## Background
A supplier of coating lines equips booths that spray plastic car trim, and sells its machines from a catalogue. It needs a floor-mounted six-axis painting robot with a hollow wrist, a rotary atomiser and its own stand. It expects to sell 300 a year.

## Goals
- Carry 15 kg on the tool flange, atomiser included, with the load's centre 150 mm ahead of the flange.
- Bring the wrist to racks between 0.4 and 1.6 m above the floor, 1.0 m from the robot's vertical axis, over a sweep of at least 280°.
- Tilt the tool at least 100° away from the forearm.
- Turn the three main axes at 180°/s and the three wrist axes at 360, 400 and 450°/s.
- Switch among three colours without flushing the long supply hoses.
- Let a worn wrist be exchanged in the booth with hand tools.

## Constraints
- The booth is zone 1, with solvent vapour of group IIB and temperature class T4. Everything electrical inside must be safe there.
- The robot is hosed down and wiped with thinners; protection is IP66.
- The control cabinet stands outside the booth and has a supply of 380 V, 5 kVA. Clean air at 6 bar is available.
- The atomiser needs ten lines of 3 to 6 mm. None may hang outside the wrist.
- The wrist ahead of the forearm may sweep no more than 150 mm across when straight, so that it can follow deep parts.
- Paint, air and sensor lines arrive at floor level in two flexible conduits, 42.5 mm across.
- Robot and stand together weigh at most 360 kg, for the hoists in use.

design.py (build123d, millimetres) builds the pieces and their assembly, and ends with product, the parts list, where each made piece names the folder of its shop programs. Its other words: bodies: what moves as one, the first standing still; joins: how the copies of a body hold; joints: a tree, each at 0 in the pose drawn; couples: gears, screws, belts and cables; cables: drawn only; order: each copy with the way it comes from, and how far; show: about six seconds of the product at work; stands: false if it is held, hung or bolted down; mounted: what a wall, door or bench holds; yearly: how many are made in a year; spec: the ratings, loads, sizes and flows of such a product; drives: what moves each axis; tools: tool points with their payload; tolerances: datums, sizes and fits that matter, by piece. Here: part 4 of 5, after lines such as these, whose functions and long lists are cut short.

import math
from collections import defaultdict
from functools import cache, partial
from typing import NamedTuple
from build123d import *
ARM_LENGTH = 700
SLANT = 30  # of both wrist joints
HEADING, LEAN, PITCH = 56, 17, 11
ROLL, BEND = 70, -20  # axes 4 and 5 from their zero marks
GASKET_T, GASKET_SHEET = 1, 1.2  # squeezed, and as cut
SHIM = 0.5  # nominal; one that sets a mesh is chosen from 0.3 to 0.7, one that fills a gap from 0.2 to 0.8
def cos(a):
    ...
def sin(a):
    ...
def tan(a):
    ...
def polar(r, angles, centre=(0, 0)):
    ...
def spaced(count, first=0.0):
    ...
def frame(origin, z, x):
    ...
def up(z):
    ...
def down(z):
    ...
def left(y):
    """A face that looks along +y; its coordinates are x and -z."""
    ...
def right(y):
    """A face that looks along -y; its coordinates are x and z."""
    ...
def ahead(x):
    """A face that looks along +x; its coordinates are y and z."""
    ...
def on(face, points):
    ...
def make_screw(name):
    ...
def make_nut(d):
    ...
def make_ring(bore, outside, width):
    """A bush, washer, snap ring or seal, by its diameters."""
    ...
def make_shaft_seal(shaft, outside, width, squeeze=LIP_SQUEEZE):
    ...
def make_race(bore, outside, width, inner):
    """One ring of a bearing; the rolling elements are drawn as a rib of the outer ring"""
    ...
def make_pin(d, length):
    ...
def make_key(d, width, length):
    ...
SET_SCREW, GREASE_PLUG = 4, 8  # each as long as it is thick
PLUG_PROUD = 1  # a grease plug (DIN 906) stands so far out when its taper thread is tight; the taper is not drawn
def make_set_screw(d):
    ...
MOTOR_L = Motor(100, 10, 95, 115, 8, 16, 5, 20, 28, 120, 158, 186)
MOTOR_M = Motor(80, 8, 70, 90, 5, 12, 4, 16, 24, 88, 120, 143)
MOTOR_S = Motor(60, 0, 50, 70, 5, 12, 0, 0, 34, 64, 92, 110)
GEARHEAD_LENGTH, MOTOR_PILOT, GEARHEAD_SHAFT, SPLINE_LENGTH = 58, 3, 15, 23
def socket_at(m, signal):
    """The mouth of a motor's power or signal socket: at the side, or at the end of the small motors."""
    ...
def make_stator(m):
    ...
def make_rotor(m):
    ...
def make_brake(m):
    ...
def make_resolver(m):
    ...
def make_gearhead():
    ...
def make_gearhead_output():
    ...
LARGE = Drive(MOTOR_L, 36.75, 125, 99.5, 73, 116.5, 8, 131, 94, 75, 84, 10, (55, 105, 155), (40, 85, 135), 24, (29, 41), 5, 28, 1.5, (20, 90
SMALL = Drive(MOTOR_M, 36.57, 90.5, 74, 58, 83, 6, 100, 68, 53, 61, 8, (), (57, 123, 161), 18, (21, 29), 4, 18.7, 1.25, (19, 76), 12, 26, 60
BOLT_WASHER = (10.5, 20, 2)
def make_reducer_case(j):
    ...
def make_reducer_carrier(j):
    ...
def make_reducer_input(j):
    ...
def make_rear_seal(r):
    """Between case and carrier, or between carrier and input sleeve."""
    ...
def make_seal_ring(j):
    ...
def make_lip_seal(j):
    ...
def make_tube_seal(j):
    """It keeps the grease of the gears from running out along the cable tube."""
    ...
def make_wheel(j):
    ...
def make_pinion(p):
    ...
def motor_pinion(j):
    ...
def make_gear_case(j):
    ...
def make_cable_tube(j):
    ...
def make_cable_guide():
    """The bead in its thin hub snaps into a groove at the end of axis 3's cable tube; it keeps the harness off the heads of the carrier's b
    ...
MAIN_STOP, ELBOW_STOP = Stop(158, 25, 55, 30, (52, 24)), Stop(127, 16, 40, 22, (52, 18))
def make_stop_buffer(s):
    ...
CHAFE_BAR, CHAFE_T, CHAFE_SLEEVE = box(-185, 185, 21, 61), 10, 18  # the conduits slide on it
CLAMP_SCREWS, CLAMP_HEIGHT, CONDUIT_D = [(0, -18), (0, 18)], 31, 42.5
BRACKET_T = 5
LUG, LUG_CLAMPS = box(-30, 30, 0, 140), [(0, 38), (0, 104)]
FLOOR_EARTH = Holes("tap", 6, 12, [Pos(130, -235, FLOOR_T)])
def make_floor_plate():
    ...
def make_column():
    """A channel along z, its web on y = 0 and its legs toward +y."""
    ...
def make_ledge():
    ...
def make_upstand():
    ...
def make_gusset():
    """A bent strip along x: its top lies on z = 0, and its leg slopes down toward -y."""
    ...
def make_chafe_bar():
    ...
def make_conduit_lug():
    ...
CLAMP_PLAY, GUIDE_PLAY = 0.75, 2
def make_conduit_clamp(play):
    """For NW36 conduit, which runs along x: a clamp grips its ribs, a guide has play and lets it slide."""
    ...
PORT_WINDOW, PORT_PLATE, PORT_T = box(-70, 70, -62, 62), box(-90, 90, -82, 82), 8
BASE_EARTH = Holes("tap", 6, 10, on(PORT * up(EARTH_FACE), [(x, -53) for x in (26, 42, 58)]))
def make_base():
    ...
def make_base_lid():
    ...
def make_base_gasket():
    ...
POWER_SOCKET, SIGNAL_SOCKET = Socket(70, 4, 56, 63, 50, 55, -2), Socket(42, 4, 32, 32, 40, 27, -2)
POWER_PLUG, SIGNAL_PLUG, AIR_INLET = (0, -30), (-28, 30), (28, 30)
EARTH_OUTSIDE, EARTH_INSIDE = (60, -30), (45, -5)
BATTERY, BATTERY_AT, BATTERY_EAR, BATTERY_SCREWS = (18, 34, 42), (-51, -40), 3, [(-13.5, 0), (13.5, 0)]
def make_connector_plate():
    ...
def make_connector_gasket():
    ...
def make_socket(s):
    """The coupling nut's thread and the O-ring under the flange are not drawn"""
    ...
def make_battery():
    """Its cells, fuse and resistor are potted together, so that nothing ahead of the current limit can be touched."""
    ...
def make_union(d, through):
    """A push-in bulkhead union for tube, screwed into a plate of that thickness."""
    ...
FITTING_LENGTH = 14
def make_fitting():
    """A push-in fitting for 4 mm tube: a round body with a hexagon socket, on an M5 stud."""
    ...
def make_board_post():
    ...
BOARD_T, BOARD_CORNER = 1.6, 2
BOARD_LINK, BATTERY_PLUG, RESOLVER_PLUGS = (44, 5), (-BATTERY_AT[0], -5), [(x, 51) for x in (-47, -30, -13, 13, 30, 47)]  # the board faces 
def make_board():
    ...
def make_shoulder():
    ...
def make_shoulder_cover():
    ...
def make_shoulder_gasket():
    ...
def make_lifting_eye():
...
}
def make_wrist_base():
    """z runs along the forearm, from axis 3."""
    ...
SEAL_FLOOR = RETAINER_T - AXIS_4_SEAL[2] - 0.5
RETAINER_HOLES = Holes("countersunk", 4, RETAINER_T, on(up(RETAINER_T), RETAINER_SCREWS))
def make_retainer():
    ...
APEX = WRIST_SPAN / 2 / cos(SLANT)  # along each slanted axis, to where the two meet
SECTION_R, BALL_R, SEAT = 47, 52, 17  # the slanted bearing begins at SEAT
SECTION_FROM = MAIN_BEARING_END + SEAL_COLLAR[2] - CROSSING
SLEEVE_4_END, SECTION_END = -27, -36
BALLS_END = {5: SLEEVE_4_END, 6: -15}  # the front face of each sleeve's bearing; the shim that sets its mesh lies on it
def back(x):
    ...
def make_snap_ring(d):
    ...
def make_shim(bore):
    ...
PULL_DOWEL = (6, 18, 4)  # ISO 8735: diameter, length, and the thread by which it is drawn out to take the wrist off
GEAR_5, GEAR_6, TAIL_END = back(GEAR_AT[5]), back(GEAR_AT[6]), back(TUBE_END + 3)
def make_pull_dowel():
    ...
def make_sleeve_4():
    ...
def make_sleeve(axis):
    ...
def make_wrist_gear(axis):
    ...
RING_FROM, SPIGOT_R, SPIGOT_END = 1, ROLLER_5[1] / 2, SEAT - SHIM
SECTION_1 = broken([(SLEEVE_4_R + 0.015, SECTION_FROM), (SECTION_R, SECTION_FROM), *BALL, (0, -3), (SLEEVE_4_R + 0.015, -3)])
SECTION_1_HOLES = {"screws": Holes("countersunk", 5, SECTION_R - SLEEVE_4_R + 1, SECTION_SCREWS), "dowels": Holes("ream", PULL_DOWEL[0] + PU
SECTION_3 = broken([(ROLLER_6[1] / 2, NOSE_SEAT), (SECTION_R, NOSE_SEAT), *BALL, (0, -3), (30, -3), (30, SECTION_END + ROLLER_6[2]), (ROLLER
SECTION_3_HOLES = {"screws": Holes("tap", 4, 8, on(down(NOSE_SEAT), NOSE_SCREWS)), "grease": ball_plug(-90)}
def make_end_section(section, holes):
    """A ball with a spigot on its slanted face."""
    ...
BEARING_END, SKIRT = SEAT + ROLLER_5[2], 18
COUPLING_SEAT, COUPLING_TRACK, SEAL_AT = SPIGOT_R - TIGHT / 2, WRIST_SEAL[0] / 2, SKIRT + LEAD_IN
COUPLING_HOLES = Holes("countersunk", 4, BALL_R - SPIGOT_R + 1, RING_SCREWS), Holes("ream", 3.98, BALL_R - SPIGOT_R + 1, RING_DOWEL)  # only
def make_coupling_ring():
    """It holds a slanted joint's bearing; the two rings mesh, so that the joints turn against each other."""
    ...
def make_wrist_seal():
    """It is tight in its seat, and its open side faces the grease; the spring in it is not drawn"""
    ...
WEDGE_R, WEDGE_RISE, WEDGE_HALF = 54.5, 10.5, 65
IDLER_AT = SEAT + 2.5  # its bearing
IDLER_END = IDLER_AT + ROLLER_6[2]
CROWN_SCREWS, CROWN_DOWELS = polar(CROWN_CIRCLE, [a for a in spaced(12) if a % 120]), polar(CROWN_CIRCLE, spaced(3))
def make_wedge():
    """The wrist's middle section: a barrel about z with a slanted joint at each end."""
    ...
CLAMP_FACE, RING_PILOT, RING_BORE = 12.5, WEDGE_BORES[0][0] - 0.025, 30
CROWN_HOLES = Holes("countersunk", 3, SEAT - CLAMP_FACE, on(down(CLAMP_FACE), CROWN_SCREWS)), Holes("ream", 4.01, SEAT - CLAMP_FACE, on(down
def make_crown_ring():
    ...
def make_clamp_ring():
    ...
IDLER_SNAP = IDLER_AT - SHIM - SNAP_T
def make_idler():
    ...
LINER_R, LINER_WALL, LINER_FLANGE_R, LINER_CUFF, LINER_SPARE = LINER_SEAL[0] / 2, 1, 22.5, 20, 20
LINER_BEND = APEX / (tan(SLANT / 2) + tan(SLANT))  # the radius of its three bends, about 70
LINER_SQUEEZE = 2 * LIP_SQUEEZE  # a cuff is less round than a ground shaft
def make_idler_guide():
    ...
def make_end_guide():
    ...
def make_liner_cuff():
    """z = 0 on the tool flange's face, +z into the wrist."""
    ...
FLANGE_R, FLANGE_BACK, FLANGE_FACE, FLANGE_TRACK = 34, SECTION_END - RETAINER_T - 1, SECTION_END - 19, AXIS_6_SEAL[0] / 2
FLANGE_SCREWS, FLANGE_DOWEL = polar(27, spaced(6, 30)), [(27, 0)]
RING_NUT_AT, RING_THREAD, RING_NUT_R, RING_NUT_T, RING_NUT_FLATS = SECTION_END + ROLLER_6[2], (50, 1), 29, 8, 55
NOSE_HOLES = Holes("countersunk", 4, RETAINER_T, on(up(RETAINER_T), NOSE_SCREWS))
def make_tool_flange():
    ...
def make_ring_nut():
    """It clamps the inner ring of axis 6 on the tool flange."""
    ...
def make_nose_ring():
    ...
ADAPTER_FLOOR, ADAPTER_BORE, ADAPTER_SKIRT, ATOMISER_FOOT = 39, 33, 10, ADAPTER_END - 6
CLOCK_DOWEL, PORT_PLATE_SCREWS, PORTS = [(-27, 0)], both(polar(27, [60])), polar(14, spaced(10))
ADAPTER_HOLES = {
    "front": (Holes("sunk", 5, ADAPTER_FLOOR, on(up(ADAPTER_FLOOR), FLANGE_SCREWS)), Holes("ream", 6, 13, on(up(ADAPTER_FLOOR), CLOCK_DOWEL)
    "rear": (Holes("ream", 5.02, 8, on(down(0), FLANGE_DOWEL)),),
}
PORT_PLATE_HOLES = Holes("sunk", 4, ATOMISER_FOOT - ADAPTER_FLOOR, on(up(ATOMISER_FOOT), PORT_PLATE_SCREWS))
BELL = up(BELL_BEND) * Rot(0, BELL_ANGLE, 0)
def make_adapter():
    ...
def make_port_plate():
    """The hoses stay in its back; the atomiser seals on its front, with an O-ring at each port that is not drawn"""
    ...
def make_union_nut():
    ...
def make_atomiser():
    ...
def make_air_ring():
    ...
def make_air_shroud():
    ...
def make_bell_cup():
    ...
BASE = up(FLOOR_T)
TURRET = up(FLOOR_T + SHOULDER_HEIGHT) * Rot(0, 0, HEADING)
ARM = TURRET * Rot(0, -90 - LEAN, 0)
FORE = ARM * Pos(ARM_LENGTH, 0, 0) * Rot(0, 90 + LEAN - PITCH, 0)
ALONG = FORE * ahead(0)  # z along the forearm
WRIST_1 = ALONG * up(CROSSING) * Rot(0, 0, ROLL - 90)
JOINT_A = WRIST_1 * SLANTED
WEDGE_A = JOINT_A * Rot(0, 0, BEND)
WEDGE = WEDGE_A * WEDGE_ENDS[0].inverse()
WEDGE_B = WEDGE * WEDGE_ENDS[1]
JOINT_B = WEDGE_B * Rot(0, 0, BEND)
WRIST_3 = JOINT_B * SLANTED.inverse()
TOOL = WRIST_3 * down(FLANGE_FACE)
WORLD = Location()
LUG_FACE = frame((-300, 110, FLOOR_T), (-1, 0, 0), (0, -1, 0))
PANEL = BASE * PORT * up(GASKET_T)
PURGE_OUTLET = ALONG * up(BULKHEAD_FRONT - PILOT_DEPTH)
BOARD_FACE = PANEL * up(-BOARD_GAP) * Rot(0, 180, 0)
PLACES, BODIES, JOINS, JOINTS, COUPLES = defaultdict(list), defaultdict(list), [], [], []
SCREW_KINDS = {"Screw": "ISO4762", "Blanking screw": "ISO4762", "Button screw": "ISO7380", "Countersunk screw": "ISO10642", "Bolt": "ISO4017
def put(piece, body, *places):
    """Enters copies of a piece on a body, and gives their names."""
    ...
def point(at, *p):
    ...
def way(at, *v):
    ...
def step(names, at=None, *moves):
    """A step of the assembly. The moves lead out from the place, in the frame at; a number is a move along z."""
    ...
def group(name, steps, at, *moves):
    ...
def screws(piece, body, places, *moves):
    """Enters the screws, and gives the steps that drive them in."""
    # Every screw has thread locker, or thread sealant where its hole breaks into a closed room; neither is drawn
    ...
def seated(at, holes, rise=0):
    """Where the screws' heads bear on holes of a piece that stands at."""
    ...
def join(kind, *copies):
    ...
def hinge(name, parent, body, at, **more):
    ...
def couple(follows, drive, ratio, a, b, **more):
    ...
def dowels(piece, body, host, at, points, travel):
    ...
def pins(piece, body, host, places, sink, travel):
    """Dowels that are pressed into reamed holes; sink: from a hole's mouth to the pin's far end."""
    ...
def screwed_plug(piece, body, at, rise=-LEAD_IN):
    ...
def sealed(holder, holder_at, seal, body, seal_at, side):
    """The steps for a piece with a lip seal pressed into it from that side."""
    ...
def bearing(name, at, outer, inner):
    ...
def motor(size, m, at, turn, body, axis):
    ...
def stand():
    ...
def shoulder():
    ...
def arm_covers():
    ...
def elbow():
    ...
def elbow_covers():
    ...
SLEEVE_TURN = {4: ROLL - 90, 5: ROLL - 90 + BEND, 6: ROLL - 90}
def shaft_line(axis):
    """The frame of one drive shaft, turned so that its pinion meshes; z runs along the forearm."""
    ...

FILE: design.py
def forearm():
    """It is built on the bench and held by six screws beside the tube's flange, so that it comes off whole, with its motors, its wrist and their timing."""
    wall = ALONG * up(ELBOW_FRONT)
    steps = step(put("Bulkhead", "forearm", wall))
    for axis, centre in zip(SHAFT_ANGLES, SHAFTS):
        body, line, seat = f"shaft {axis}", shaft_line(axis), wall * Pos(*centre) * down(0)
        output, head = put("Gearhead output", body, line * down(ELBOW_FRONT)), put("Gearhead", "forearm", seat)
        unit = motor("Wrist motor", MOTOR_S, seat * up(GEARHEAD_LENGTH) * Rot(0, 0, {4: 90, 5: 0, 6: 180}[axis]), 0, "forearm", axis)
        steps += step(head + output + unit, seat, 60)  # on liquid gasket, which is not drawn
        hinge(body, "forearm", body, line * up(TUBE_END))
        hinge(f"rotor {axis}", "forearm", f"rotor {axis}", seat * down(GEARHEAD_LENGTH + 20))
        couple(f"rotor {axis}", body, GEARHEAD_RATIO, unit[1:], output, unit=True)
    steps += screws("Screw M5x18", "forearm", seated(wall, BULKHEAD_HOLES["gearheads"]))
    steps += step(put("Tube union", "forearm", *(wall * Pos(*u) * down(0) for u in UNIONS)), wall, -40) + step(put("Grommet", "forearm", wall * Pos(*CONDUIT_ENTRY)), wall, -40)
    for face, spots in (wall * down(0), flipped(PILOTS)), (wall * up(BULKHEAD_T), PILOTS):
        steps += step(put("Pilot fitting", "forearm", *on(face, spots)), face, 20)
    steps += step(put("Purge outlet", "forearm", PURGE_OUTLET), wall, 40) + screws("Screw M3x8", "forearm", seated(wall, SPARE_TAP))
    for axis in SHAFT_ANGLES:
        body, line = f"shaft {axis}", shaft_line(axis)
        shaft, muffs = put("Drive shaft", body, line * up(SHAFT_FROM)), put("Muff", body, *(line * up(x) for x in MUFFS_AT))
        join("glue", muffs, shaft, muffs[1:], shaft)  # the splines drive; retaining compound keeps the muffs on the shaft
        steps += group(f"shaft {axis}", step(shaft) + step(muffs[:1], line, -40) + step(muffs[1:], line, 40), line, 40)
    steps += step(put("Forearm tube", "forearm", FORE), wall, 340) + screws("Screw M6x20", "forearm", on(wall * up(BULKHEAD_T + TUBE_FLANGE_T), TUBE_SCREWS))
    steps += step(put("Bulkhead seal", "forearm", wall * up(BULKHEAD_GROOVE[1] - BULKHEAD_CORD / 2)), wall, -200)
    return dowels("Dowel 6x20", "forearm", ["Elbow housing-1"], wall * up(-10), ELBOW_DOWELS, 40) + group("forearm", steps, wall, 220) + screws("Screw M6x20", "forearm", seated(wall, BULKHEAD_HOLES["elbow"]))


def sleeves():
    """The three sleeves, one in another."""
    at = {axis: ALONG * up(CROSSING) * Rot(0, 0, turn) for axis, turn in SLEEVE_TURN.items()}
    holder, holder_body = put("Sleeve 4", "wrist 1", at[4]), "wrist 1"
    rings, collar = bearing("Axis 4 bearing", ALONG * up(MAIN_BEARING_AT), "forearm", "wrist 1"), put("Seal collar", "wrist 1", ALONG * up(MAIN_BEARING_END))
    join("press", rings[1:], holder, collar, holder)
    steps = step(holder) + step(rings, ALONG, 120) + step(collar, ALONG, 100)
    for axis, (d, _, width) in (5, BALL_50), (6, BALL_40):
        body, end = f"sleeve {axis}", at[axis] * up(BALLS_END[axis])
        bush = put(f"Bush {d}", holder_body, at[axis] * up(back(GEAR_AT[axis - 1]) + 1))
        rings, sleeve = bearing(f"Bearing {d}", end * up(-width), holder_body, body), put(f"Sleeve {axis}", body, at[axis])
        gear = put(f"Gear {axis}", body, at[axis] * up(back(GEAR_AT[axis])))
        join("press", bush, holder, rings, holder, rings[1:], sleeve)
        join("glue", gear, sleeve)  # the flats drive; retaining compound takes up their play
        hinge(body, "wrist 1", body, end * up(-width / 2))
        steps += step(bush, ALONG, -30) + step(rings, ALONG, 30) + step(put(f"Shim {d}", body, end), ALONG, 30) + step(sleeve, ALONG, 200)
        steps += step(gear, ALONG, -40) + step(put(f"Snap ring {d}", body, at[axis] * up(back(GEAR_AT[axis]) - SNAP_T)), ALONG, -30)
        holder, holder_body = sleeve, body
    seal, guide = put("Liner seal", holder_body, at[6] * up(TAIL_END)), put("End guide", holder_body, at[6])
    join("press", seal, holder, guide, holder)
    return steps + step(seal, ALONG, -20) + step(guide, ALONG, 40)

def wrist_base():
    """The wrist's drive. Its pinions go in one at a time and in view; on the forearm, only their three splined stubs have to enter."""
    hinge("axis 4", "forearm", "wrist 1", WRIST_1 * up(SECTION_FROM - 4), range=[-540 - ROLL, 540 - ROLL])
    housing, cups, lid = put("Wrist base", "forearm", ALONG), put("Needle cup", "forearm", *on(ALONG * up(BASE_FLOOR + 0.3), SHAFTS)), ALONG * up(MAIN_BEARING_END)
    join("press", *(c for cup in cups for c in ([cup], housing)))
    steps = step(housing) + step(cups, ALONG, -70) + screwed_plug("Grease plug", "forearm", ALONG * WRIST_BASE_HOLES["grease"][0].at[0], PLUG_PROUD) + group("sleeves", sleeves(), ALONG, 120)
    steps += group("retainer", sealed("Retainer", lid, "Axis 4 seal", "forearm", lid * up(SEAL_FLOOR), 1), ALONG, 120) + screws("Countersunk screw M4x14", "forearm", seated(lid, RETAINER_HOLES))
    for axis in SHAFT_ANGLES:
        body, line, ratio = f"shaft {axis}", shaft_line(axis), -WRIST_TEETH[1] / WRIST_TEETH[0]
        pinion, rings = put(f"Wrist pinion {axis}", body, line), bearing("Shaft bearing", line * up(GEARS_FROM - SHAFT_BEARING[2]), "forearm", body)
        join("press", rings[1:], pinion)
        steps += group(f"pinion {axis}", step(pinion) + step(rings, line, -50), line, -70)
        # Gears 5 and 6 are carried round by axis 4 as well: shaft 5 turns by ratio x (axis 4 + sleeve 5), shaft 6 by ratio x (axis 4 + sleeve 6), and their drives are listed with axis 4
        couple(body, "axis 4" if axis == 4 else f"sleeve {axis}", ratio, pinion, ["Sleeve 4-1" if axis == 4 else f"Gear {axis}-1"])
    rear = sealed("Wrist plate", ALONG, "Tail seal", "forearm", ALONG * up(TAIL_SEAL_AT), 1) + dowels("Dowel 5x30", "forearm", ["Wrist plate-1"], ALONG * up(TUBE_END - 8), WRIST_DOWELS, -40)
    steps += group("wrist plate", rear, ALONG, -60) + screws("Countersunk screw M4x25", "forearm", seated(ALONG, PLATE_HOLES["rear"][0]))
    return group("wrist base", steps, ALONG, 80) + screws("Screw M5x90", "forearm", seated(ALONG, WRIST_BASE_HOLES["front"][1]))


def slanted_joint(k, at, hub, body):
    """One end of the middle section: the idler, the coupling ring on its bearing, and the ring that keeps both."""
    idler, rings = put("Idler", f"idler {k}", at), bearing("Idler bearing", at * up(IDLER_AT), "wrist 2", f"idler {k}")
    guide, seal = put("Idler guide", f"idler {k}", at), put("Wrist seal", "wrist 2", hub * up(SEAL_AT))
    inside = step(idler) + step(guide, at, 50) + step(put("Shim 50", f"idler {k}", at * up(IDLER_END)), at, -40) + step(rings, at, -40)
    inside += step(put("Shim 50", f"idler {k}", at * up(IDLER_AT - SHIM)), at, -30) + step(put("Snap ring 50", f"idler {k}", at * up(IDLER_SNAP)), at, -30)
    coupling, slanted = put("Coupling ring", body, at), bearing("Slanted bearing", at * up(SEAT), body, "wrist 2")
    join("press", guide, idler, rings[1:], idler, slanted, coupling, seal, ["Wrist section 2-1"])
    hinge(f"idler {k}", body, f"idler {k}", at * up(SEAT + 6))
    steps = group(f"idler {k}", inside, at, -70) + step(put("Shim 80", "wrist 2", at * up(BEARING_END)), at, -40) + step(seal, at, -30)
    steps += group(f"coupling ring {k}", step(coupling) + step(slanted, at, -30), at, -50) + step(put("Shim 60", "wrist 2", at * up(IDLER_AT - SHIM)), at, -40)
    if k == 1:
        steps += dowels("Dowel 4x12", "wrist 2", ["Wrist section 2-1"], hub * up(CLAMP_FACE + 0.3), CROWN_DOWELS, -40)
    steps += step(put("Crown ring" if k == 1 else "Clamp ring", "wrist 2", hub), at, -40) + screws("Countersunk screw M3x12", "wrist 2", seated(hub, CROWN_HOLES[0]))
    return steps + step(put("Shim 90", body, at * up(SPIGOT_END)), at, -40)


def tool_flange():
    nose, flange, guide = WRIST_3 * down(SECTION_END), put("Tool flange", "flange", WRIST_3), put("End guide", "flange", WRIST_3)
    seal, rings = put("Liner seal", "flange", WRIST_3 * up(FLANGE_FACE + 3)), bearing("Axis 6 bearing", WRIST_3 * up(SECTION_END), "wrist 3", "flange")
    join("press", seal, flange, guide, flange, rings[1:], flange)
    steps = step(flange) + step(seal, nose, 20) + step(guide, nose, -40) + group("nose ring", sealed("Nose ring", nose, "Axis 6 seal", "wrist 3", nose * up(SEAL_FLOOR), 1), nose, -70)
    steps += step(put("Shim 50", "flange", nose), nose, -60) + step(rings, nose, -60) + step(put("Ring nut", "flange", WRIST_3 * up(RING_NUT_AT)), nose, -40)
    return group("tool flange", steps, nose, 60) + screws("Countersunk screw M4x14", "wrist 3", seated(nose, NOSE_HOLES))


def wrist():
    """Each bevel mesh is set by the shim behind one of its gears."""
    hinge("axis 5", "wrist 1", "wrist 2", JOINT_A * up(SEAT + 2), range=[-540 - BEND, 540 - BEND])
    hinge("axis 5 return", "wrist 2", "wrist 3", JOINT_B * up(SEAT + 2))
    hinge("axis 6", "wrist 3", "flange", WRIST_3 * up(SECTION_END + 4), range=[-540, 540])
    steps = step(put("Wrist section 2", "wrist 2", WEDGE)) + slanted_joint(1, JOINT_A, WEDGE_A, "wrist 1") + slanted_joint(2, JOINT_B, WEDGE_B, "wrist 3")
    for k, place, at, holes in (3, WRIST_3, JOINT_B, SECTION_3_HOLES), (1, WRIST_1, JOINT_A, SECTION_1_HOLES):
        body = f"wrist {k}"
        section = step(put(f"Wrist section {k}", body, place)) + screwed_plug("Grease plug", body, place * holes["grease"].at[0], PLUG_PROUD) + (tool_flange() if k == 3 else [])
        steps += group(f"wrist section {k}", section, at, -60) + pins("Dowel 4x10", body, [f"Coupling ring-{2 if k == 3 else 1}"], seated(at, COUPLING_HOLES[1]), 10.2, 20)
        steps += screws("Countersunk screw M4x12", body, seated(at, COUPLING_HOLES[0]))
    # both slanted joints turn by the angle of axis 5; half a turn bends the wrist by four times the slant
    couple("axis 5 return", "axis 5", 1, ["Coupling ring-2"], ["Coupling ring-1"])
    couple("sleeve 5", "axis 5", 1, ["Sleeve 5-1"], ["Crown ring-1"])
    couple("idler 2", "axis 6", 1, ["Idler-2"], ["Tool flange-1"])
    couple("idler 1", "idler 2", -1, ["Idler-1"], ["Idler-2"])
    couple("sleeve 6", "idler 1", 1, ["Sleeve 6-1"], ["Idler-1"])
    steps = group("wrist", steps, ALONG, 140) + pins("Pull dowel 6x18", "wrist 1", ["Wrist section 1-1"], seated(WRIST_1, SECTION_1_HOLES["dowels"]), PULL_DOWEL[1] + 0.2, 30)
    return steps + screws("Countersunk screw M5x18", "wrist 1", seated(WRIST_1, SECTION_1_HOLES["screws"]))


CONDUIT_Y = SIDE_Y - GASKET_T - BRACKET_T - CLAMP_HEIGHT
TIES, TIE = [(35, CONDUIT_Y, -36), (60, CONDUIT_Y + 2, -32)], (15, 17, 3.6)  # round the air tubes that leave the lower conduit
PILOT_TIE = (100, -112, 66)  # round the pilot tubes above the upper one


def paint_equipment():
    steps = []
    for side, face, unit, half in (1, left(SIDE_PAD_Y), "Metering pump", "Left process cover"), (-1, right(-SIDE_PAD_Y), "Colour changer", "Right process cover"):
        at, posts = FORE * face, PAD_SCREWS["post"]
        for piece, spots in (unit, PAD_SCREWS["unit"]), ("Air regulator", PAD_SCREWS["regulator"]):
            steps += step(put(piece, "forearm", at * Pos(spots[0][0], 0)), at, 60) + screws("Screw M5x12", "forearm", on(at * up(6), spots))
        steps += step(put("Cover post", "forearm", *on(at, posts)), at, 30) + step(put(half, "forearm", FORE), at, 150)
        steps += step(put("Cover washer", "forearm", *on(at * up(POST_HEIGHT + COVER_T), posts)), at, 30) + screws("Button screw M6x12", "forearm", on(at * up(POST_HEIGHT + COVER_T + 1.6), posts))
        steps += screws("Button screw M4x12", "forearm", [FORE * edge for edge in cover_screws(side)])
    steps += [{"put": put("Cable tie", "forearm", *(FORE * Pos(*p) * ahead(-TIE[2] / 2) for p in [*TIES, PILOT_TIE])), "in_place": "tied"}]
    return steps + atomiser()


def atomiser():
    bell = TOOL * BELL
    hinge("bell", "flange", "bell", bell * up(54), holds_by="load")
    bolts, clock, _ = ADAPTER_HOLES["front"]
    steps = step(put("Liner cuff", "flange", TOOL * down(0)), TOOL, 40)
    steps += dowels("Dowel 5x12", "flange", ["Tool flange-1"], TOOL * up(-6), FLANGE_DOWEL, 30) + step(put("Tool adapter", "flange", TOOL), TOOL, 40) + screws("Screw M5x40", "flange", seated(TOOL, bolts))
    steps += pins("Dowel 6x30", "flange", ["Tool adapter-1"], seated(TOOL, clock), clock.depth - 1, 40) + step(put("Port plate", "flange", TOOL), TOOL, 40) + screws("Screw M4x12", "flange", seated(TOOL, PORT_PLATE_HOLES))
    unit = put("Atomiser body", "flange", TOOL) + put("Atomiser air ring", "flange", bell) + put("Atomiser shroud", "flange", bell) + put("Bell cup", "bell", bell)
    return steps + step(unit + put("Union nut", "flange", TOOL), TOOL, 50)


GEARHEAD_RATIO = 20
ORDER = stand() + shoulder() + elbow() + forearm() + wrist_base() + wrist() + arm_covers() + elbow_covers() + paint_equipment()


# ---------------------------------------------------------------- cables and hoses
X, Y, Z = Vector(1, 0, 0), Vector(0, 1, 0), Vector(0, 0, 1)
ORANGE, GREEN, BLUE, CLEAR, GREY = "#d9731a plastic", "#2f8f4e plastic", "#2f7fd6 plastic", "#d8dde0 plastic", "grey plastic"
FRAMES = {"stand": WORLD, "shoulder": TURRET, "lower arm": ARM, "forearm": FORE, "flange": TOOL}


def via(body, p, direction, at=None):
    """A point of a cable and its direction there, in the body's frame or in the frame at."""
    at = FRAMES[body] if at is None else at
    return [body, point(at, *p), way(at, *Vector(direction).normalized())]


def cable(d, finish, *through):
    return {"d": d, "finish": finish, "through": list(through)}


def plug(body, seat, m, signal, direction):
    """A cable's end at the side of a motor's angled plug; it arrives along direction, in the body's frame."""
    heading = Vector(*way(FRAMES[body], *Vector(direction).normalized()))
    return [body, [round(v, 4) for v in (seat * socket_at(m, signal) * up(-4 if m is MOTOR_S else -7)).position - heading * (7 if signal else 11)], list(heading)]


# The eight cables for axes 3 to 6 run side by side: the bundle's middle, its direction, and the way in which it is wide.
TRUNK = [("shoulder", (0, 7, -154), Z, X), ("shoulder", (26, 28, -70), Z, X), ("shoulder", (16, 34, -20), (-0.45, 0.45, 0.8), (0.87, 0, 0.49)), ("shoulder", (0, 72, 0), Y, X),
         ("lower arm", (0, 177, 0), Y, -Z), ("lower arm", (30, 205, 0), X, -Z), ("lower arm", (72, 200.3, 0), X, -Z), ("lower arm", (115, 200, 0), X, -Z), ("lower arm", (INNER_SCREWS["clip"][0], INNER_PAD_Y + CLIP_R, 0), X, -Z),
         ("lower arm", (590, 199.5, 0), (1, 0.06, 0), -Z), ("lower arm", (674, 205.5, 0), X, -Z), ("lower arm", (ARM_LENGTH, 179, 0), -Y, -Z)]
LANES = {False: {3: (-3.1, 3.1), 4: (-3.1, -3.1), 5: (3.1, 3.1), 6: (3.1, -3.1)}, True: {3: (-8.6, 2.5), 4: (-8.6, -2.5), 5: (8.6, 2.5), 6: (8.6, -2.5)}}  # power, and resolver
SHOULDER_LANES = {False: {1: (4.5, -9), 2: (-4.5, -9)}, True: {1: (11.5, -7), 2: (-11.5, -7)}}
EARTH_LANE = (13, 0)


def lane(a, b):
    """The points of one lead along the bundle."""
    return [via(body, (a, b, 0), Z, FRAMES[body] * frame(p, along, Vector(wide) - Vector(wide).project_to_line(Vector(along)))) for body, p, along, wide in TRUNK]


def earth_wires():
    """From the power socket's earth pole to the base; from the base to the connector plate, and to the lower arm, which has no motor; from the plate to the stand."""
    (a, b), (x, z), head = EARTH_LANE, INNER_SCREWS["earth"], 7.6
    inlet, door, arm = (BASE * at * up(4) for at in BASE_EARTH.at)
    pole, rise = PANEL * Pos(*POWER_PLUG, POWER_SOCKET.back) * Pos(12, 14), via("stand", (a, b + 7, 250), Z, Rot(0, 0, HEADING))
    ways = [[via("stand", (0, 0, 0), -Z, pole), via("stand", (8, -12, -15), (0.5, -1, -0.15), pole), via("stand", (0, 5, 0), -Y, inlet)],
            [via("stand", (0, 5, 0), Y, door), via("stand", (*EARTH_INSIDE, -4), Y, PANEL * Pos(0, -5))],
            [via("stand", (0, 5, 0), Y, arm), via("stand", (-4, 24, -26), (-0.3, 0, -1), arm), rise, *lane(a, b)[:8], via("lower arm", (230, INNER_PAD_Y + 8, -6), (1, -0.1, 0.3)), via("lower arm", (x - 5, INNER_PAD_Y + 4, -z), X)],
            [via("stand", (*EARTH_OUTSIDE, PORT_T + head), Z, PANEL), via("stand", (0, 0, head), -Z, FLOOR_EARTH.at[0])]]
    return [cable(4, "#9bbf2a plastic", *through) for through in ways]


def board_leads():
    """From the signal socket, and from both poles of the battery."""
    return [cable(5, GREY, via("stand", (*SIGNAL_PLUG, SIGNAL_SOCKET.back), -Z, PANEL), via("stand", (*BOARD_LINK, 0), Z, BOARD_FACE)),
            *(cable(1.6, BLUE, via("stand", (-pole, BATTERY[1] / 2, -BATTERY[2] / 2), Y, PANEL * Pos(*BATTERY_AT)), via("stand", (pole, 0, 0), Z, BOARD_FACE * Pos(*BATTERY_PLUG))) for pole in (-2, 2))]


def motor_cable(axis, signal):
    """From the power socket or the measurement board to one motor."""
    d = 4.5 if signal else 8 if axis < 3 else 6
    a, b = SHOULDER_LANES[signal][axis] if axis < 3 else LANES[signal][axis]
    rise = Rot(0, 0, HEADING) * Pos(a, b + 7 * (axis > 2))
    start = via("stand", (*RESOLVER_PLUGS[axis - 1], BOARD_T), Z, BOARD_FACE) if signal else via("stand", (9 * axis - 31.5, POWER_PLUG[1] - 3, POWER_SOCKET.back), -Z, PANEL)
    way_in = [start, via("stand", (0, 0, 270 if signal else 250), Z, rise)]
    stator = {1: "Large", 2: "Large", 3: "Small"}.get(axis, "Wrist") + " motor stator"
    seat = PLACES[stator][{1: 0, 2: 1, 3: 0}.get(axis, axis - 4)]
    if axis < 3:
        turns = {(1, False): [((12, -62, -125), (0, -1, 0.25)), ((42, -100, -75), (0.2, 0, 1))], (1, True): [((15, -62, -133), (0.1, -1, 0.1)), ((62, -108, -85), (0.3, 0, 1)), ((84, -98, -10), (0.1, 0.3, 1))],
                 (2, False): [((19, -4, -85), (0.1, 0, 1)), ((9, -30, -30), (-0.5, -0.7, 0.5))], (2, True): [((18, 3, -75), (0.1, 0, 1)), ((4, -45, 2), (-0.3, -1, 0)), ((-8, -92, -8), (-0.2, -1, -0.5))]}[axis, signal]
        end = plug("shoulder", seat, MOTOR_L, signal, {(1, False): Z, (1, True): (-0.94, 0.34, 0.2), (2, False): (-0.4, -1, 0.23), (2, True): (-0.5, -0.3, -0.87)}[axis, signal])
        return cable(d, GREEN if signal else ORANGE, *way_in, via("shoulder", (a, b, -160), Z), *(via("shoulder", *t) for t in turns), end)
    trunk = [*lane(a, b), via("forearm", (-b - 3, 88, a), -Y)]
    if axis == 3:
        turns = [((-12, 52, 22), (-0.3, -0.6, 0.75)), ((-55, 5, 50), (-0.7, -0.7, 0)), ((-80, -46, 44), (-0.6, -0.4, -0.5))] if signal else [((-9, 48, 18), (-0.2, -0.6, 0.75)), ((-50, 12, 52), (-0.9, -0.45, 0.1)), ((-96, -12, 46), (-0.7, -0.5, -0.45))]
        return cable(d, GREEN if signal else ORANGE, *way_in, *trunk, *(via("forearm", *t) for t in turns), plug("forearm", seat, MOTOR_M, signal, -Z))
    if signal:
        turns = {4: [((0, 42, -28), (0.1, -0.8, -0.6))], 5: [], 6: [((-4, 45, 10), -Y), ((0, -8, 12), (0.15, -1, 0.3))]}[axis]
        return cable(d, GREEN, *way_in, *trunk, *(via("forearm", *t) for t in turns), plug("forearm", seat, MOTOR_S, True, (0, -1, 0.6 * (axis == 5))))
    socket = FORE.inverse() * seat * socket_at(MOTOR_S, False)
    x, y, z = socket.position
    return cable(d, ORANGE, *way_in, *trunk, via("forearm", (x - 22, y + 22, 0.8 * z), (0, -1, z / 70)), via("forearm", (x, y, z), X))


def conduit(k):
    """The inner (0) or the outer (1) conduit, from the floor to the elbow; its corrugations are not drawn"""
    # It is clamped only at the floor and on the elbow. As axis 3 swings over, it draws the 0.25 m that it needs through the arm's guides, out of the loop on the floor
    rise = BRACKET_T + CLAMP_HEIGHT
    floor = [via("stand", (x, LUG_CLAMPS[1 - k][1], rise), -X, LUG_FACE) for x in (60, 0)]
    # a loose loop on the floor, 1.3 m long, which axes 1 and 3 take up toward the ends of their ranges
    floor += [via("stand", *t) for t in ([((-336, 270, 95), (0, 1, -0.25)), ((-476, 410, 68), -X), ((-616, 270, 66), -Y), ((-500, 10, 66), (0.5, -0.87, 0))], [((-336, 270, 36), (0, 1, -0.15)), ((-481, 415, 22), -X), ((-626, 270, 22), -Y), ((-440, -120, 36), (0.6, -0.8, 0.06))])[k]]
    loop = [[via("stand", (-350, -214, 158), (0.27, -0.67, 0.69)), via("stand", (-300, -83, 510), (-0.29, 0.88, 0.37))], [via("stand", (-267, -285, 163), (0.25, -0.26, 0.93)), via("stand", (-268, -167, 372), (-0.43, 0.84, 0.32))]][k]
    arm = [via("lower arm", (x, y[k], BRACKET_PAD + rise), X) for x, y in zip(BRACKET_X, BRACKET_CLAMPS)]
    arm[1:1] = [] if k else [via("lower arm", (345, 226, BRACKET_PAD + rise - 6), (1, -0.12, 0))]
    bow = [via("forearm", *t) for t in ([((-209, 58, -86), (-0.6, -0.8, -0.07)), ((-222, -65, -76), (0.46, -0.86, 0.2))], [((-231, 93, -47), (-0.66, -0.74, -0.12)), ((-254, -64, -24), (0.53, -0.82, 0.21))])[k]]
    x, z = SIDE_CLAMPS[1 - k]
    side = CONDUIT_Y
    end = [via("forearm", (50, side + 4, z + 4), (1, 0.08, 0.04)), via("forearm", (ELBOW_FRONT + 10, *CONDUIT_ENTRY), X)] if k else [via("forearm", (CUFF_END, side, z), X)]
    return cable(CONDUIT_D, "#1c1c1e plastic", *floor, *loop, *arm, *bow, via("forearm", (x, side, z), X), *end)


def forearm_cable(d, finish, *through):
    return cable(d, finish, *(via("forearm", *t) for t in through))


def supply_tube(k):
    """From the lower conduit to one union of the bulkhead; the lower two hang in a loop."""
    a, b = (3.1 * s for s in ((1, 1), (-1, 1), (1, -1), (-1, -1))[k])
    tied = [((x, y + a, z + b), (1, 0.03, 0.1)) for x, y, z in TIES]
    loop = [((110, UNIONS[k][0] - 3, 8 * k - 76), X)] * (k > 1)
    return forearm_cable(6, GREY if k == 2 else BLUE, ((CUFF_END - 5, CONDUIT_Y + a, SIDE_CLAMPS[1][1] + b), X), *tied, *loop, ((ELBOW_FRONT - 13, *UNIONS[k]), X))


def pilot_tube(k):
    """From one valve of the island to its fitting on the bulkhead; the first arches over the next five, which are tied, and the last three pass outside the upper conduit."""
    (x, z), (y, height) = VALVE_PORTS[k], PILOTS[k]
    start, end = ((x, -32, VALVE_TOP + z), -Y), ((ELBOW_FRONT - FITTING_LENGTH, y, height), X)
    if k < 6:
        tied = Vector(PILOT_TIE) + Vector(0, *polar(4.5, [(0, 200, 272, 128, 56, 344)[k]])[0])
        return forearm_cable(4, BLUE, start, ((x + 42, -92 + 5 * k, 78 + 4 * (k % 2)), (1, -0.3, -0.1)), (tuple(tied) if k else (75, -120, 87), X), end)
    return forearm_cable(4, BLUE, start, ((x + 45, -96 - 4 * (k - 6), 74), (1, -0.7, -0.25)), ((108 + 5 * (k - 6), -139, 34), (0.35, 0, -1)), end)


def to_island(k):
    """The way from the lower conduit up to the valve island's front end, for its cable (0) or its air (1)."""
    x, y = VALVE_PORTS[-1][0] + 5, (-14, 12)[k]
    return [((CUFF_END - 5, CONDUIT_Y + 12, SIDE_CLAMPS[1][1] + 10 - 8 * k), X), ((2 + 6 * k, SIDE_Y - 11, -8), (0.1, 0, 1)), ((22 + 8 * k, SIDE_Y - 10, 60), (0.6, 0.1, 0.8)),
            ((78 + 8 * k, -46 + 14 * k, VALVE_TOP + 14), (0.15, 1, 0)), ((x - 2, y, VALVE_TOP + 12), -X)]


def valve_cable():
    """From the cabinet, inside the lower conduit, to the solenoids: nine cores and their common return."""
    return cable(5, GREY, *conduit(0)["through"][:-1], *(via("forearm", *t) for t in to_island(0)))


def from_conduit(b, c):
    """Where a line leaves the upper conduit, under the process cover."""
    return (BULKHEAD_FRONT - 2, CONDUIT_ENTRY[0] + b, CONDUIT_ENTRY[1] + c), X


CHANGER_X, REGULATOR_X = PAD_SCREWS["unit"][0][0], PAD_SCREWS["regulator"][0][0] + 22


def from_union(k):
    return (BULKHEAD_FRONT + 6, *UNIONS[k]), X


def from_pilot(k):
    return (BULKHEAD_FRONT + FITTING_LENGTH, *PILOTS[k]), X


def forearm_lines():
    """Under the process cover: three paints, solvent, flushing air and the dump line to the colour changer, and on to the pump; air to valves, pump and regulators; the leads of encoder and purge switches."""
    x0, y = CHANGER_X, SIDE_PAD_Y
    out = [forearm_cable(5, CLEAR, from_conduit(b + 2, c - 6), ((x0 + 10, 1.2 * b - y - 24, 1.2 * c), X)) for b, c in polar(8, spaced(6))]
    out.append(forearm_cable(5, CLEAR, ((x0 + 78, -y - 24, 0), X), ((338, -101, 34), Z), ((340, 0, 70), Y), ((338, 101, 34), -Z), ((x0 + 78, y + 24, 0), -X)))
    for k, x in enumerate(COLOUR_VALVES):
        out.append(forearm_cable(4, BLUE, from_pilot(5 - k), ((x0 + x - 16, -y - 23 - 6 * k, 67), (1, 0.25, 0)), ((x0 + x, -y - 22, 48), -Z)))
        out.append(forearm_cable(4, BLUE, from_pilot(6 + k), ((x0 + x - 18, -y - 46, -28 - 6 * (k == 1)), (1, 0.1, -0.25)), ((x0 + x, -y - 30, -30 - 6 * (k == 1)), Y)))
    out.append(forearm_cable(6, BLUE, from_union(0), ((234, -96, -52), (0.2, 0.55, -0.8)), ((230, 0, -82), Y), ((228, 66, -62), (0.1, 0.9, 0.4)), ((x0 + 22, y + 22, -52), X)))
    out.append(forearm_cable(6, BLUE, from_union(2), ((300, -100, -60), (1, 0.2, 0)), ((REGULATOR_X, -y - 14, -24), Z)))
    out.append(forearm_cable(6, BLUE, from_union(3), ((280, -85, -74), (0.8, 0.6, -0.1)), ((335, 0, -74), (0.2, 1, 0)), ((REGULATOR_X, y + 14, -24), Z)))
    out.append(forearm_cable(4, GREY, from_conduit(12, 6), ((222, -70, 56), (0.3, 0.9, 0.3)), ((226, 0, 70), Y), ((230, 92, 30), (0.1, 0.2, -1)), ((240, 96, -42), (0.4, 0, -1)), ((x0 + 29, y + 22, -61), X)))
    switches = [((255, -79, 54), (1, 0.4, 0.15)), ((385, -28, 68), (1, 0.4, 0)), ((408, -6, 56), (0, 0.2, -1)), ((380, 0, 22), (-1, 0, -0.2)), ((BULKHEAD_FRONT - PILOT_DEPTH + OUTLET_LENGTH, 0, 10), -X)]
    return out + [forearm_cable(4, GREY, from_conduit(8, 12), *switches)]


def through_wrist(a, b):
    """From the liner's rear end to its front cuff, so far beside its middle."""
    straight, crest = LINER_BEND * tan(SLANT / 2), WEDGE_RISE - APEX * sin(SLANT) + LINER_BEND * (1 / cos(SLANT) - 1)
    stations = [("forearm", ALONG * up(CROSSING + TAIL_END - LINER_SPARE)), ("wrist 1", WRIST_1 * up(-straight)), ("wrist 2", WEDGE_A * up(straight)), ("wrist 2", WEDGE * Pos(crest, 0)),
                ("wrist 2", WEDGE_B * down(straight)), ("flange", WRIST_3 * down(-straight)), ("flange", TOOL * up(-LINER_CUFF))]
    return [via(body, (a, b, 0), Z, at) for body, at in stations]


def wrist_lines():
    """Ten lines run in at the hose window, through the wrist in a PTFE liner, and end in the port plate."""
    x0, y = CHANGER_X, SIDE_PAD_Y
    lines = [(6, BLUE, ((REGULATOR_X, y + 14, 24), Z), ((385, 46, 56), (0.8, -0.6, 0.3))),  # turbine air
             (4, BLUE, from_pilot(0), ((300, -100, 66), (1, 0.45, 0)), ((375, -24, 68), (1, 0.5, 0))),  # the pilot of the trigger valve, just behind the cup
             (6, BLUE, from_union(1), ((262, -119, 8), (0.8, 0.1, 0.6)), ((318, -88, 54), (0.7, 0.6, 0.25)), ((380, -32, 66), (0.85, 0.5, 0.05))),  # the air of the turbine's bearing, which no valve can shut off
             (4, BLUE, from_pilot(1), ((300, -105, 62), (1, 0.45, 0)), ((380, -39, 62), (1, 0.6, 0.1))),  # the pilot of the dump valve
             (6, BLUE, ((REGULATOR_X, -y - 14, 24), Z), ((385, -46, 56), (0.8, 0.6, 0.3))),  # shaping air
             (4, BLUE, from_pilot(2), ((300, -95, 62), (1, 0.45, 0)), ((385, -53, 54), (1, 0.6, 0.2))),  # the pilot of the cup wash
             (5, CLEAR, from_conduit(-10, 8), ((290, -108, 44), (1, 0.2, 0.1)), ((388, -52, 54), (1, 0.7, 0.45))),  # dump return
             (4, CLEAR, from_conduit(-4, 12), ((290, -103, 50), (1, 0.2, 0.1)), ((395, -60, 52), (1, 0.6, 0.3))),  # solvent for the cup wash
             (4, CLEAR, ((x0 + 40, y + 20, 26), Z), ((330, 60, 56), (0.8, -0.5, 0.12)), ((385, 30, 64), (1, -0.5, 0.1))),  # paint
             (3, GREY, from_conduit(2, 14), ((270, -78, 58), (1, 0.4, 0.1)), ((372, -17, 69), (1, 0.4, 0)))]  # the turbine's speed pick-up, and the atomiser's earth
    out = []
    for (d, finish, *start), (a, b), port in zip(lines, polar(7, spaced(8, 45)) + [(2, 0), (-2, 0)], PORTS[1:] + PORTS[:1]):
        window = via("forearm", (428 + 1.5 * b, 1.2 * a, TUBE_R - 1), (1, -start[-1][0][1] / 150, -0.6))
        out.append(cable(d, finish, *(via("forearm", *t) for t in start), window, *through_wrist(a, b), via("flange", (a, b, 2), Z), via("flange", (*port, ADAPTER_FLOOR), Z)))
    return out + [cable(LINER_SEAL[0], "white plastic", *through_wrist(0, 0))]


def screw(piece):
    kind, _, size = piece.rpartition(" ")
    return make_screw(f"{SCREW_KINDS[kind]} {size}")


if __name__ == "__main__":
    assembly = Compound(children=[
        PLACES["Floor plate"][0] * make_floor_plate(),  # Floor plate-1
        PLACES["Column"][0] * make_column(),  # Column-1
        PLACES["Ledge"][0] * make_ledge(),  # Ledge-1
        PLACES["Upstand"][0] * make_upstand(),  # Upstand-1
        PLACES["Gusset"][0] * make_gusset(),  # Gusset-1
        PLACES["Conduit lug"][0] * make_conduit_lug(),  # Conduit lug-1
        PLACES["Chafe bar"][0] * make_chafe_bar(),  # Chafe bar-1
        *[at * make_ring(13, CHAFE_SLEEVE, CHAFE_T) for at in PLACES["Spacer sleeve"]],  # Spacer sleeve
        *[at * make_ring(13, 24, 2.5) for at in PLACES["Washer M12"]],  # Washer M12
        *[at * make_nut(12) for at in PLACES["Nut M12"]],  # Nut M12
        *[at * make_conduit_clamp(CLAMP_PLAY) for at in PLACES["Conduit clamp"]],  # Conduit clamp
        *[at * make_conduit_clamp(GUIDE_PLAY) for at in PLACES["Conduit guide"]],  # Conduit guide
        *[at * make_pin(14, 32) for at in PLACES["Dowel 14x32"]],  # Dowel 14x32
        PLACES["Connector plate"][0] * make_connector_plate(),  # Connector plate-1
        PLACES["Power socket"][0] * make_socket(POWER_SOCKET),  # Power socket-1
        PLACES["Signal socket"][0] * make_socket(SIGNAL_SOCKET),  # Signal socket-1
        PLACES["Backup battery"][0] * make_battery(),  # Backup battery-1
        PLACES["Air inlet"][0] * make_union(12, PORT_T),  # Air inlet-1
        *[at * make_ring(6.4, 12, 1.6) for at in PLACES["Earth washer"]],  # Earth washer
        *[at * make_board_post() for at in PLACES["Board post"]],  # Board post
        PLACES["Measurement board"][0] * make_board(),  # Measurement board-1
        PLACES["Base"][0] * make_base(),  # Base-1
        PLACES["Base gasket"][0] * make_base_gasket(),  # Base gasket-1
        PLACES["Base lid"][0] * make_base_lid(),  # Base lid-1
        PLACES["Connector gasket"][0] * make_connector_gasket(),  # Connector gasket-1
        *[at * make_ring(*BOLT_WASHER) for at in PLACES["Washer M10"]],  # Washer M10
        *[at * make_ring(17, 30, 3) for at in PLACES["Washer M16"]],  # Washer M16
        *[at * make_reducer_case(LARGE) for at in PLACES["Large reducer case"]],  # Large reducer case
        *[at * make_reducer_carrier(LARGE) for at in PLACES["Large reducer carrier"]],  # Large reducer carrier
        *[at * make_reducer_input(LARGE) for at in PLACES["Large reducer input"]],  # Large reducer input
        *[at * make_rear_seal(LARGE.carrier - 2) for at in PLACES["Large reducer outer seal"]],  # Large reducer outer seal
        *[at * make_rear_seal(LARGE.sleeve[1]) for at in PLACES["Large reducer inner seal"]],  # Large reducer inner seal
        *[at * make_seal_ring(LARGE) for at in PLACES["Large seal ring"]],  # Large seal ring
        *[at * make_lip_seal(LARGE) for at in PLACES["Large lip seal"]],  # Large lip seal
        *[at * make_tube_seal(LARGE) for at in PLACES["Large tube seal"]],  # Large tube seal
        *[at * make_pin(*LARGE.dowel) for at in PLACES["Dowel 10x24"]],  # Dowel 10x24
        PLACES["Shoulder"][0] * make_shoulder(),  # Shoulder-1
        *[at * make_pin(MAIN_STOP.pin, MAIN_STOP.length) for at in PLACES["Large stop pin"]],  # Large stop pin
        *[at * make_pin(ELBOW_STOP.pin, ELBOW_STOP.length) for at in PLACES["Small stop pin"]],  # Small stop pin

        *[at * make_set_screw(GREASE_PLUG) for at in PLACES["Grease plug"]],  # Grease plug
        *[at * make_stop_buffer(MAIN_STOP) for at in PLACES["Large stop buffer"]],  # Large stop buffer
        *[at * make_stop_buffer(ELBOW_STOP) for at in PLACES["Small stop buffer"]],  # Small stop buffer
        PLACES["Dowel 5x28"][0] * make_pin(5, 28),  # Dowel 5x28-1
        PLACES["Blanking plug"][0] * make_set_screw(GREASE_PLUG),  # Blanking plug-1
        PLACES["Drain plug"][0] * make_set_screw(SET_SCREW),  # Drain plug-1
        PLACES["Gauge plug"][0] * make_set_screw(SET_SCREW),  # Gauge plug-1
        *[at * make_lifting_eye() for at in PLACES["Lifting eye"]],  # Lifting eye
        *[at * make_wheel(LARGE) for at in PLACES["Large wheel"]],  # Large wheel
        *[at * make_gear_case(LARGE) for at in PLACES["Large gear case"]],  # Large gear case
        *[at * make_cable_tube(LARGE) for at in PLACES["Large cable tube"]],  # Large cable tube
        *[at * make_stator(MOTOR_L) for at in PLACES["Large motor stator"]],  # Large motor stator
        *[at * make_rotor(MOTOR_L) for at in PLACES["Large motor rotor"]],  # Large motor rotor
        *[at * make_brake(MOTOR_L) for at in PLACES["Large motor brake"]],  # Large motor brake
        *[at * make_resolver(MOTOR_L) for at in PLACES["Large motor resolver"]],  # Large motor resolver
        *[at * make_key(MOTOR_L.shaft, MOTOR_L.key, MOTOR_L.key_length) for at in PLACES["Key 5x20"]],  # Key 5x20
        *[at * make_pinion(motor_pinion(LARGE)) for at in PLACES["Large pinion"]],  # Large pinion
        PLACES["Lower arm"][0] * make_lower_arm(),  # Lower arm-1
        PLACES["Rating plate"][0] * make_label(RATING_PLATE),  # Rating plate-1
        PLACES["Warning plate"][0] * make_label(WARNING_PLATE),  # Warning plate-1
        *[at * make_label_stud() for at in PLACES["Grooved stud"]],  # Grooved stud
        PLACES["Small reducer case"][0] * make_reducer_case(SMALL),  # Small reducer case-1
        PLACES["Small reducer carrier"][0] * make_reducer_carrier(SMALL),  # Small reducer carrier-1
        PLACES["Small reducer input"][0] * make_reducer_input(SMALL),  # Small reducer input-1
        PLACES["Small reducer outer seal"][0] * make_rear_seal(SMALL.carrier - 2),  # Small reducer outer seal-1
        PLACES["Small reducer inner seal"][0] * make_rear_seal(SMALL.sleeve[1]),  # Small reducer inner seal-1
        PLACES["Small seal ring"][0] * make_seal_ring(SMALL),  # Small seal ring-1
        PLACES["Small lip seal"][0] * make_lip_seal(SMALL),  # Small lip seal-1
        PLACES["Small tube seal"][0] * make_tube_seal(SMALL),  # Small tube seal-1
        PLACES["Dowel 8x20"][0] * make_pin(*SMALL.dowel),  # Dowel 8x20-1
        PLACES["Harness clip"][0] * make_harness_clip(),  # Harness clip-1
        PLACES["Hatch gasket"][0] * make_hatch_gasket(),  # Hatch gasket-1
        PLACES["Hatch"][0] * make_hatch(),  # Hatch-1
        PLACES["Shoulder gasket"][0] * make_shoulder_gasket(),  # Shoulder gasket-1
        PLACES["Shoulder cover"][0] * make_shoulder_cover(),  # Shoulder cover-1
        PLACES["Elbow housing"][0] * make_elbow(),  # Elbow housing-1
        PLACES["Small wheel"][0] * make_wheel(SMALL),  # Small wheel-1
        PLACES["Small gear case"][0] * make_gear_case(SMALL),  # Small gear case-1
        PLACES["Small cable tube"][0] * make_cable_tube(SMALL),  # Small cable tube-1
        PLACES["Cable guide"][0] * make_cable_guide(),  # Cable guide-1
        PLACES["Small motor stator"][0] * make_stator(MOTOR_M),  # Small motor stator-1
        PLACES["Small motor rotor"][0] * make_rotor(MOTOR_M),  # Small motor rotor-1
        PLACES["Small motor brake"][0] * make_brake(MOTOR_M),  # Small motor brake-1
        PLACES["Small motor resolver"][0] * make_resolver(MOTOR_M),  # Small motor resolver-1
        PLACES["Key 4x16"][0] * make_key(MOTOR_M.shaft, MOTOR_M.key, MOTOR_M.key_length),  # Key 4x16-1
        PLACES["Small pinion"][0] * make_pinion(motor_pinion(SMALL)),  # Small pinion-1
        PLACES["Bulkhead"][0] * make_bulkhead(),  # Bulkhead-1
        PLACES["Bulkhead seal"][0] * make_bulkhead_seal(),  # Bulkhead seal-1
        *[at * make_gearhead_output() for at in PLACES["Gearhead output"]],  # Gearhead output
        *[at * make_gearhead() for at in PLACES["Gearhead"]],  # Gearhead
        *[at * make_stator(MOTOR_S) for at in PLACES["Wrist motor stator"]],  # Wrist motor stator
        *[at * make_rotor(MOTOR_S) for at in PLACES["Wrist motor rotor"]],  # Wrist motor rotor
        *[at * make_brake(MOTOR_S) for at in PLACES["Wrist motor brake"]],  # Wrist motor brake
        *[at * make_resolver(MOTOR_S) for at in PLACES["Wrist motor resolver"]],  # Wrist motor resolver
        *[at * make_muff() for at in PLACES["Muff"]],  # Muff
        *[at * make_set_screw(SET_SCREW) for at in PLACES["Set screw"]],  # Set screw
        *[at * make_drive_shaft() for at in PLACES["Drive shaft"]],  # Drive shaft
        *[at * make_race(*SHAFT_BEARING, False) for at in PLACES["Shaft bearing outer ring"]],  # Shaft bearing outer ring
        *[at * make_race(*SHAFT_BEARING, True) for at in PLACES["Shaft bearing inner ring"]],  # Shaft bearing inner ring
        PLACES["Wrist pinion 4"][0] * make_wrist_pinion(4),  # Wrist pinion 4-1
        PLACES["Wrist pinion 5"][0] * make_wrist_pinion(5),  # Wrist pinion 5-1
        PLACES["Wrist pinion 6"][0] * make_wrist_pinion(6),  # Wrist pinion 6-1
        *[at * make_union(12, BULKHEAD_T) for at in PLACES["Tube union"]],  # Tube union
        *[at * make_fitting() for at in PLACES["Pilot fitting"]],  # Pilot fitting
        PLACES["Grommet"][0] * make_grommet(),  # Grommet-1
        PLACES["Purge outlet"][0] * make_purge_outlet(),  # Purge outlet-1
        *[at * make_pin(6, 20) for at in PLACES["Dowel 6x20"]],  # Dowel 6x20
        PLACES["Forearm tube"][0] * make_forearm_tube(),  # Forearm tube-1
        PLACES["Sleeve 4"][0] * make_sleeve_4(),  # Sleeve 4-1
        PLACES["Bush 50"][0] * make_ring(*BUSH_50),  # Bush 50-1
        PLACES["Bearing 50 outer ring"][0] * make_race(*BALL_50, False),  # Bearing 50 outer ring-1
        PLACES["Bearing 50 inner ring"][0] * make_race(*BALL_50, True),  # Bearing 50 inner ring-1
        *[at * make_shim(50) for at in PLACES["Shim 50"]],  # Shim 50
        PLACES["Sleeve 5"][0] * make_sleeve(5),  # Sleeve 5-1
        PLACES["Gear 5"][0] * make_wrist_gear(5),  # Gear 5-1
        *[at * make_snap_ring(50) for at in PLACES["Snap ring 50"]],  # Snap ring 50
        PLACES["Bush 40"][0] * make_ring(*BUSH_40),  # Bush 40-1
        PLACES["Bearing 40 outer ring"][0] * make_race(*BALL_40, False),  # Bearing 40 outer ring-1
        PLACES["Bearing 40 inner ring"][0] * make_race(*BALL_40, True),  # Bearing 40 inner ring-1
        PLACES["Shim 40"][0] * make_shim(40),  # Shim 40-1
        PLACES["Sleeve 6"][0] * make_sleeve(6),  # Sleeve 6-1
        PLACES["Gear 6"][0] * make_wrist_gear(6),  # Gear 6-1
        PLACES["Snap ring 40"][0] * make_snap_ring(40),  # Snap ring 40-1
        *[at * make_shaft_seal(*LINER_SEAL, LINER_SQUEEZE) for at in PLACES["Liner seal"]],  # Liner seal
        *[at * make_end_guide() for at in PLACES["End guide"]],  # End guide
        *[at * make_idler_guide() for at in PLACES["Idler guide"]],  # Idler guide
        PLACES["Liner cuff"][0] * make_liner_cuff(),  # Liner cuff-1
        PLACES["Axis 4 bearing outer ring"][0] * make_race(*ROLLER_4, False),  # Axis 4 bearing outer ring-1
        PLACES["Axis 4 bearing inner ring"][0] * make_race(*ROLLER_4, True),  # Axis 4 bearing inner ring-1
        PLACES["Seal collar"][0] * make_ring(*SEAL_COLLAR),  # Seal collar-1
        PLACES["Wrist base"][0] * make_wrist_base(),  # Wrist base-1
        *[at * make_ring(NEEDLE_CUP[0] + 0.02, *NEEDLE_CUP[1:]) for at in PLACES["Needle cup"]],  # Needle cup
        PLACES["Retainer"][0] * make_retainer(),  # Retainer-1
        PLACES["Axis 4 seal"][0] * make_shaft_seal(*AXIS_4_SEAL),  # Axis 4 seal-1
        PLACES["Wrist plate"][0] * make_wrist_plate(),  # Wrist plate-1
        PLACES["Tail seal"][0] * make_shaft_seal(*TAIL_SEAL),  # Tail seal-1
        *[at * make_pin(5, 30) for at in PLACES["Dowel 5x30"]],  # Dowel 5x30
        PLACES["Wrist section 2"][0] * make_wedge(),  # Wrist section 2-1
        *[at * make_idler() for at in PLACES["Idler"]],  # Idler
        *[at * make_race(*ROLLER_6, False) for at in PLACES["Idler bearing outer ring"]],  # Idler bearing outer ring
        *[at * make_race(*ROLLER_6, True) for at in PLACES["Idler bearing inner ring"]],  # Idler bearing inner ring
        *[at * make_coupling_ring() for at in PLACES["Coupling ring"]],  # Coupling ring
        *[at * make_race(*ROLLER_5, False) for at in PLACES["Slanted bearing outer ring"]],  # Slanted bearing outer ring
        *[at * make_race(*ROLLER_5, True) for at in PLACES["Slanted bearing inner ring"]],  # Slanted bearing inner ring
        *[at * make_shim(60) for at in PLACES["Shim 60"]],  # Shim 60
        *[at * make_shim(80) for at in PLACES["Shim 80"]],  # Shim 80
        *[at * make_shim(90) for at in PLACES["Shim 90"]],  # Shim 90
        *[at * make_wrist_seal() for at in PLACES["Wrist seal"]],  # Wrist seal
        PLACES["Crown ring"][0] * make_crown_ring(),  # Crown ring-1
        *[at * make_pin(4, 12) for at in PLACES["Dowel 4x12"]],  # Dowel 4x12
        PLACES["Clamp ring"][0] * make_clamp_ring(),  # Clamp ring-1
        PLACES["Tool flange"][0] * make_tool_flange(),  # Tool flange-1
        PLACES["Nose ring"][0] * make_nose_ring(),  # Nose ring-1
        PLACES["Axis 6 seal"][0] * make_shaft_seal(*AXIS_6_SEAL),  # Axis 6 seal-1
        PLACES["Ring nut"][0] * make_ring_nut(),  # Ring nut-1
        PLACES["Axis 6 bearing outer ring"][0] * make_race(*ROLLER_6, False),  # Axis 6 bearing outer ring-1
        PLACES["Axis 6 bearing inner ring"][0] * make_race(*ROLLER_6, True),  # Axis 6 bearing inner ring-1
        PLACES["Wrist section 3"][0] * make_end_section(SECTION_3, SECTION_3_HOLES),  # Wrist section 3-1
        PLACES["Wrist section 1"][0] * make_end_section(SECTION_1, SECTION_1_HOLES),  # Wrist section 1-1
        *[at * make_pin(4, 10) for at in PLACES["Dowel 4x10"]],  # Dowel 4x10
        *[at * make_pull_dowel() for at in PLACES["Pull dowel 6x18"]],  # Pull dowel 6x18
        PLACES["Hub gasket"][0] * make_hub_gasket(),  # Hub gasket-1
        PLACES["Hub cover"][0] * make_hub_cover(),  # Hub cover-1
        PLACES["Arm gasket"][0] * make_arm_gasket(),  # Arm gasket-1
        PLACES["Arm cover"][0] * make_arm_cover(),  # Arm cover-1
        PLACES["Lower bracket"][0] * make_bracket(0),  # Lower bracket-1
        PLACES["Upper bracket"][0] * make_bracket(1),  # Upper bracket-1
        PLACES["Tail gasket"][0] * make_tail_gasket(),  # Tail gasket-1
        PLACES["Tail cover"][0] * make_tail_cover(),  # Tail cover-1
        PLACES["Side gasket"][0] * make_side_gasket(),  # Side gasket-1
        PLACES["Side plate"][0] * make_side_plate(),  # Side plate-1
        PLACES["Valve island"][0] * make_valve_island(),  # Valve island-1
        PLACES["Metering pump"][0] * make_metering_pump(),  # Metering pump-1
        *[at * make_regulator() for at in PLACES["Air regulator"]],  # Air regulator
        *[at * make_cover_post() for at in PLACES["Cover post"]],  # Cover post
        PLACES["Left process cover"][0] * make_process_cover_left(),  # Left process cover-1
        *[at * make_ring(6.4, 18, 1.6) for at in PLACES["Cover washer"]],  # Cover washer
        PLACES["Colour changer"][0] * make_colour_changer(),  # Colour changer-1
        PLACES["Right process cover"][0] * make_process_cover_right(),  # Right process cover-1
        PLACES["Conduit end clamp"][0] * make_end_clamp(),  # Conduit end clamp-1
        *[at * make_ring(*TIE) for at in PLACES["Cable tie"]],  # Cable tie
        PLACES["Dowel 5x12"][0] * make_pin(5, 12),  # Dowel 5x12-1
        PLACES["Tool adapter"][0] * make_adapter(),  # Tool adapter-1
        PLACES["Dowel 6x30"][0] * make_pin(6, 30),  # Dowel 6x30-1
        PLACES["Port plate"][0] * make_port_plate(),  # Port plate-1
        PLACES["Atomiser body"][0] * make_atomiser(),  # Atomiser body-1
        PLACES["Atomiser air ring"][0] * make_air_ring(),  # Atomiser air ring-1
        PLACES["Atomiser shroud"][0] * make_air_shroud(),  # Atomiser shroud-1
        PLACES["Bell cup"][0] * make_bell_cup(),  # Bell cup-1
        PLACES["Union nut"][0] * make_union_nut(),  # Union nut-1
        *[at * screw("Bolt M12x45") for at in PLACES["Bolt M12x45"]],  # Bolt M12x45
        *[at * screw("Blanking screw M4x5") for at in PLACES["Blanking screw M4x5"]],  # Blanking screw M4x5
        *[at * screw("Button screw M4x12") for at in PLACES["Button screw M4x12"]],  # Button screw M4x12
        *[at * screw("Button screw M5x16") for at in PLACES["Button screw M5x16"]],  # Button screw M5x16
        *[at * screw("Button screw M6x12") for at in PLACES["Button screw M6x12"]],  # Button screw M6x12
        *[at * screw("Countersunk screw M3x12") for at in PLACES["Countersunk screw M3x12"]],  # Countersunk screw M3x12
        *[at * screw("Countersunk screw M4x12") for at in PLACES["Countersunk screw M4x12"]],  # Countersunk screw M4x12
        *[at * screw("Countersunk screw M4x14") for at in PLACES["Countersunk screw M4x14"]],  # Countersunk screw M4x14
        *[at * screw("Countersunk screw M4x25") for at in PLACES["Countersunk screw M4x25"]],  # Countersunk screw M4x25
        *[at * screw("Countersunk screw M5x12") for at in PLACES["Countersunk screw M5x12"]],  # Countersunk screw M5x12
        *[at * screw("Countersunk screw M5x18") for at in PLACES["Countersunk screw M5x18"]],  # Countersunk screw M5x18
        *[at * screw("Screw M10x70") for at in PLACES["Screw M10x70"]],  # Screw M10x70
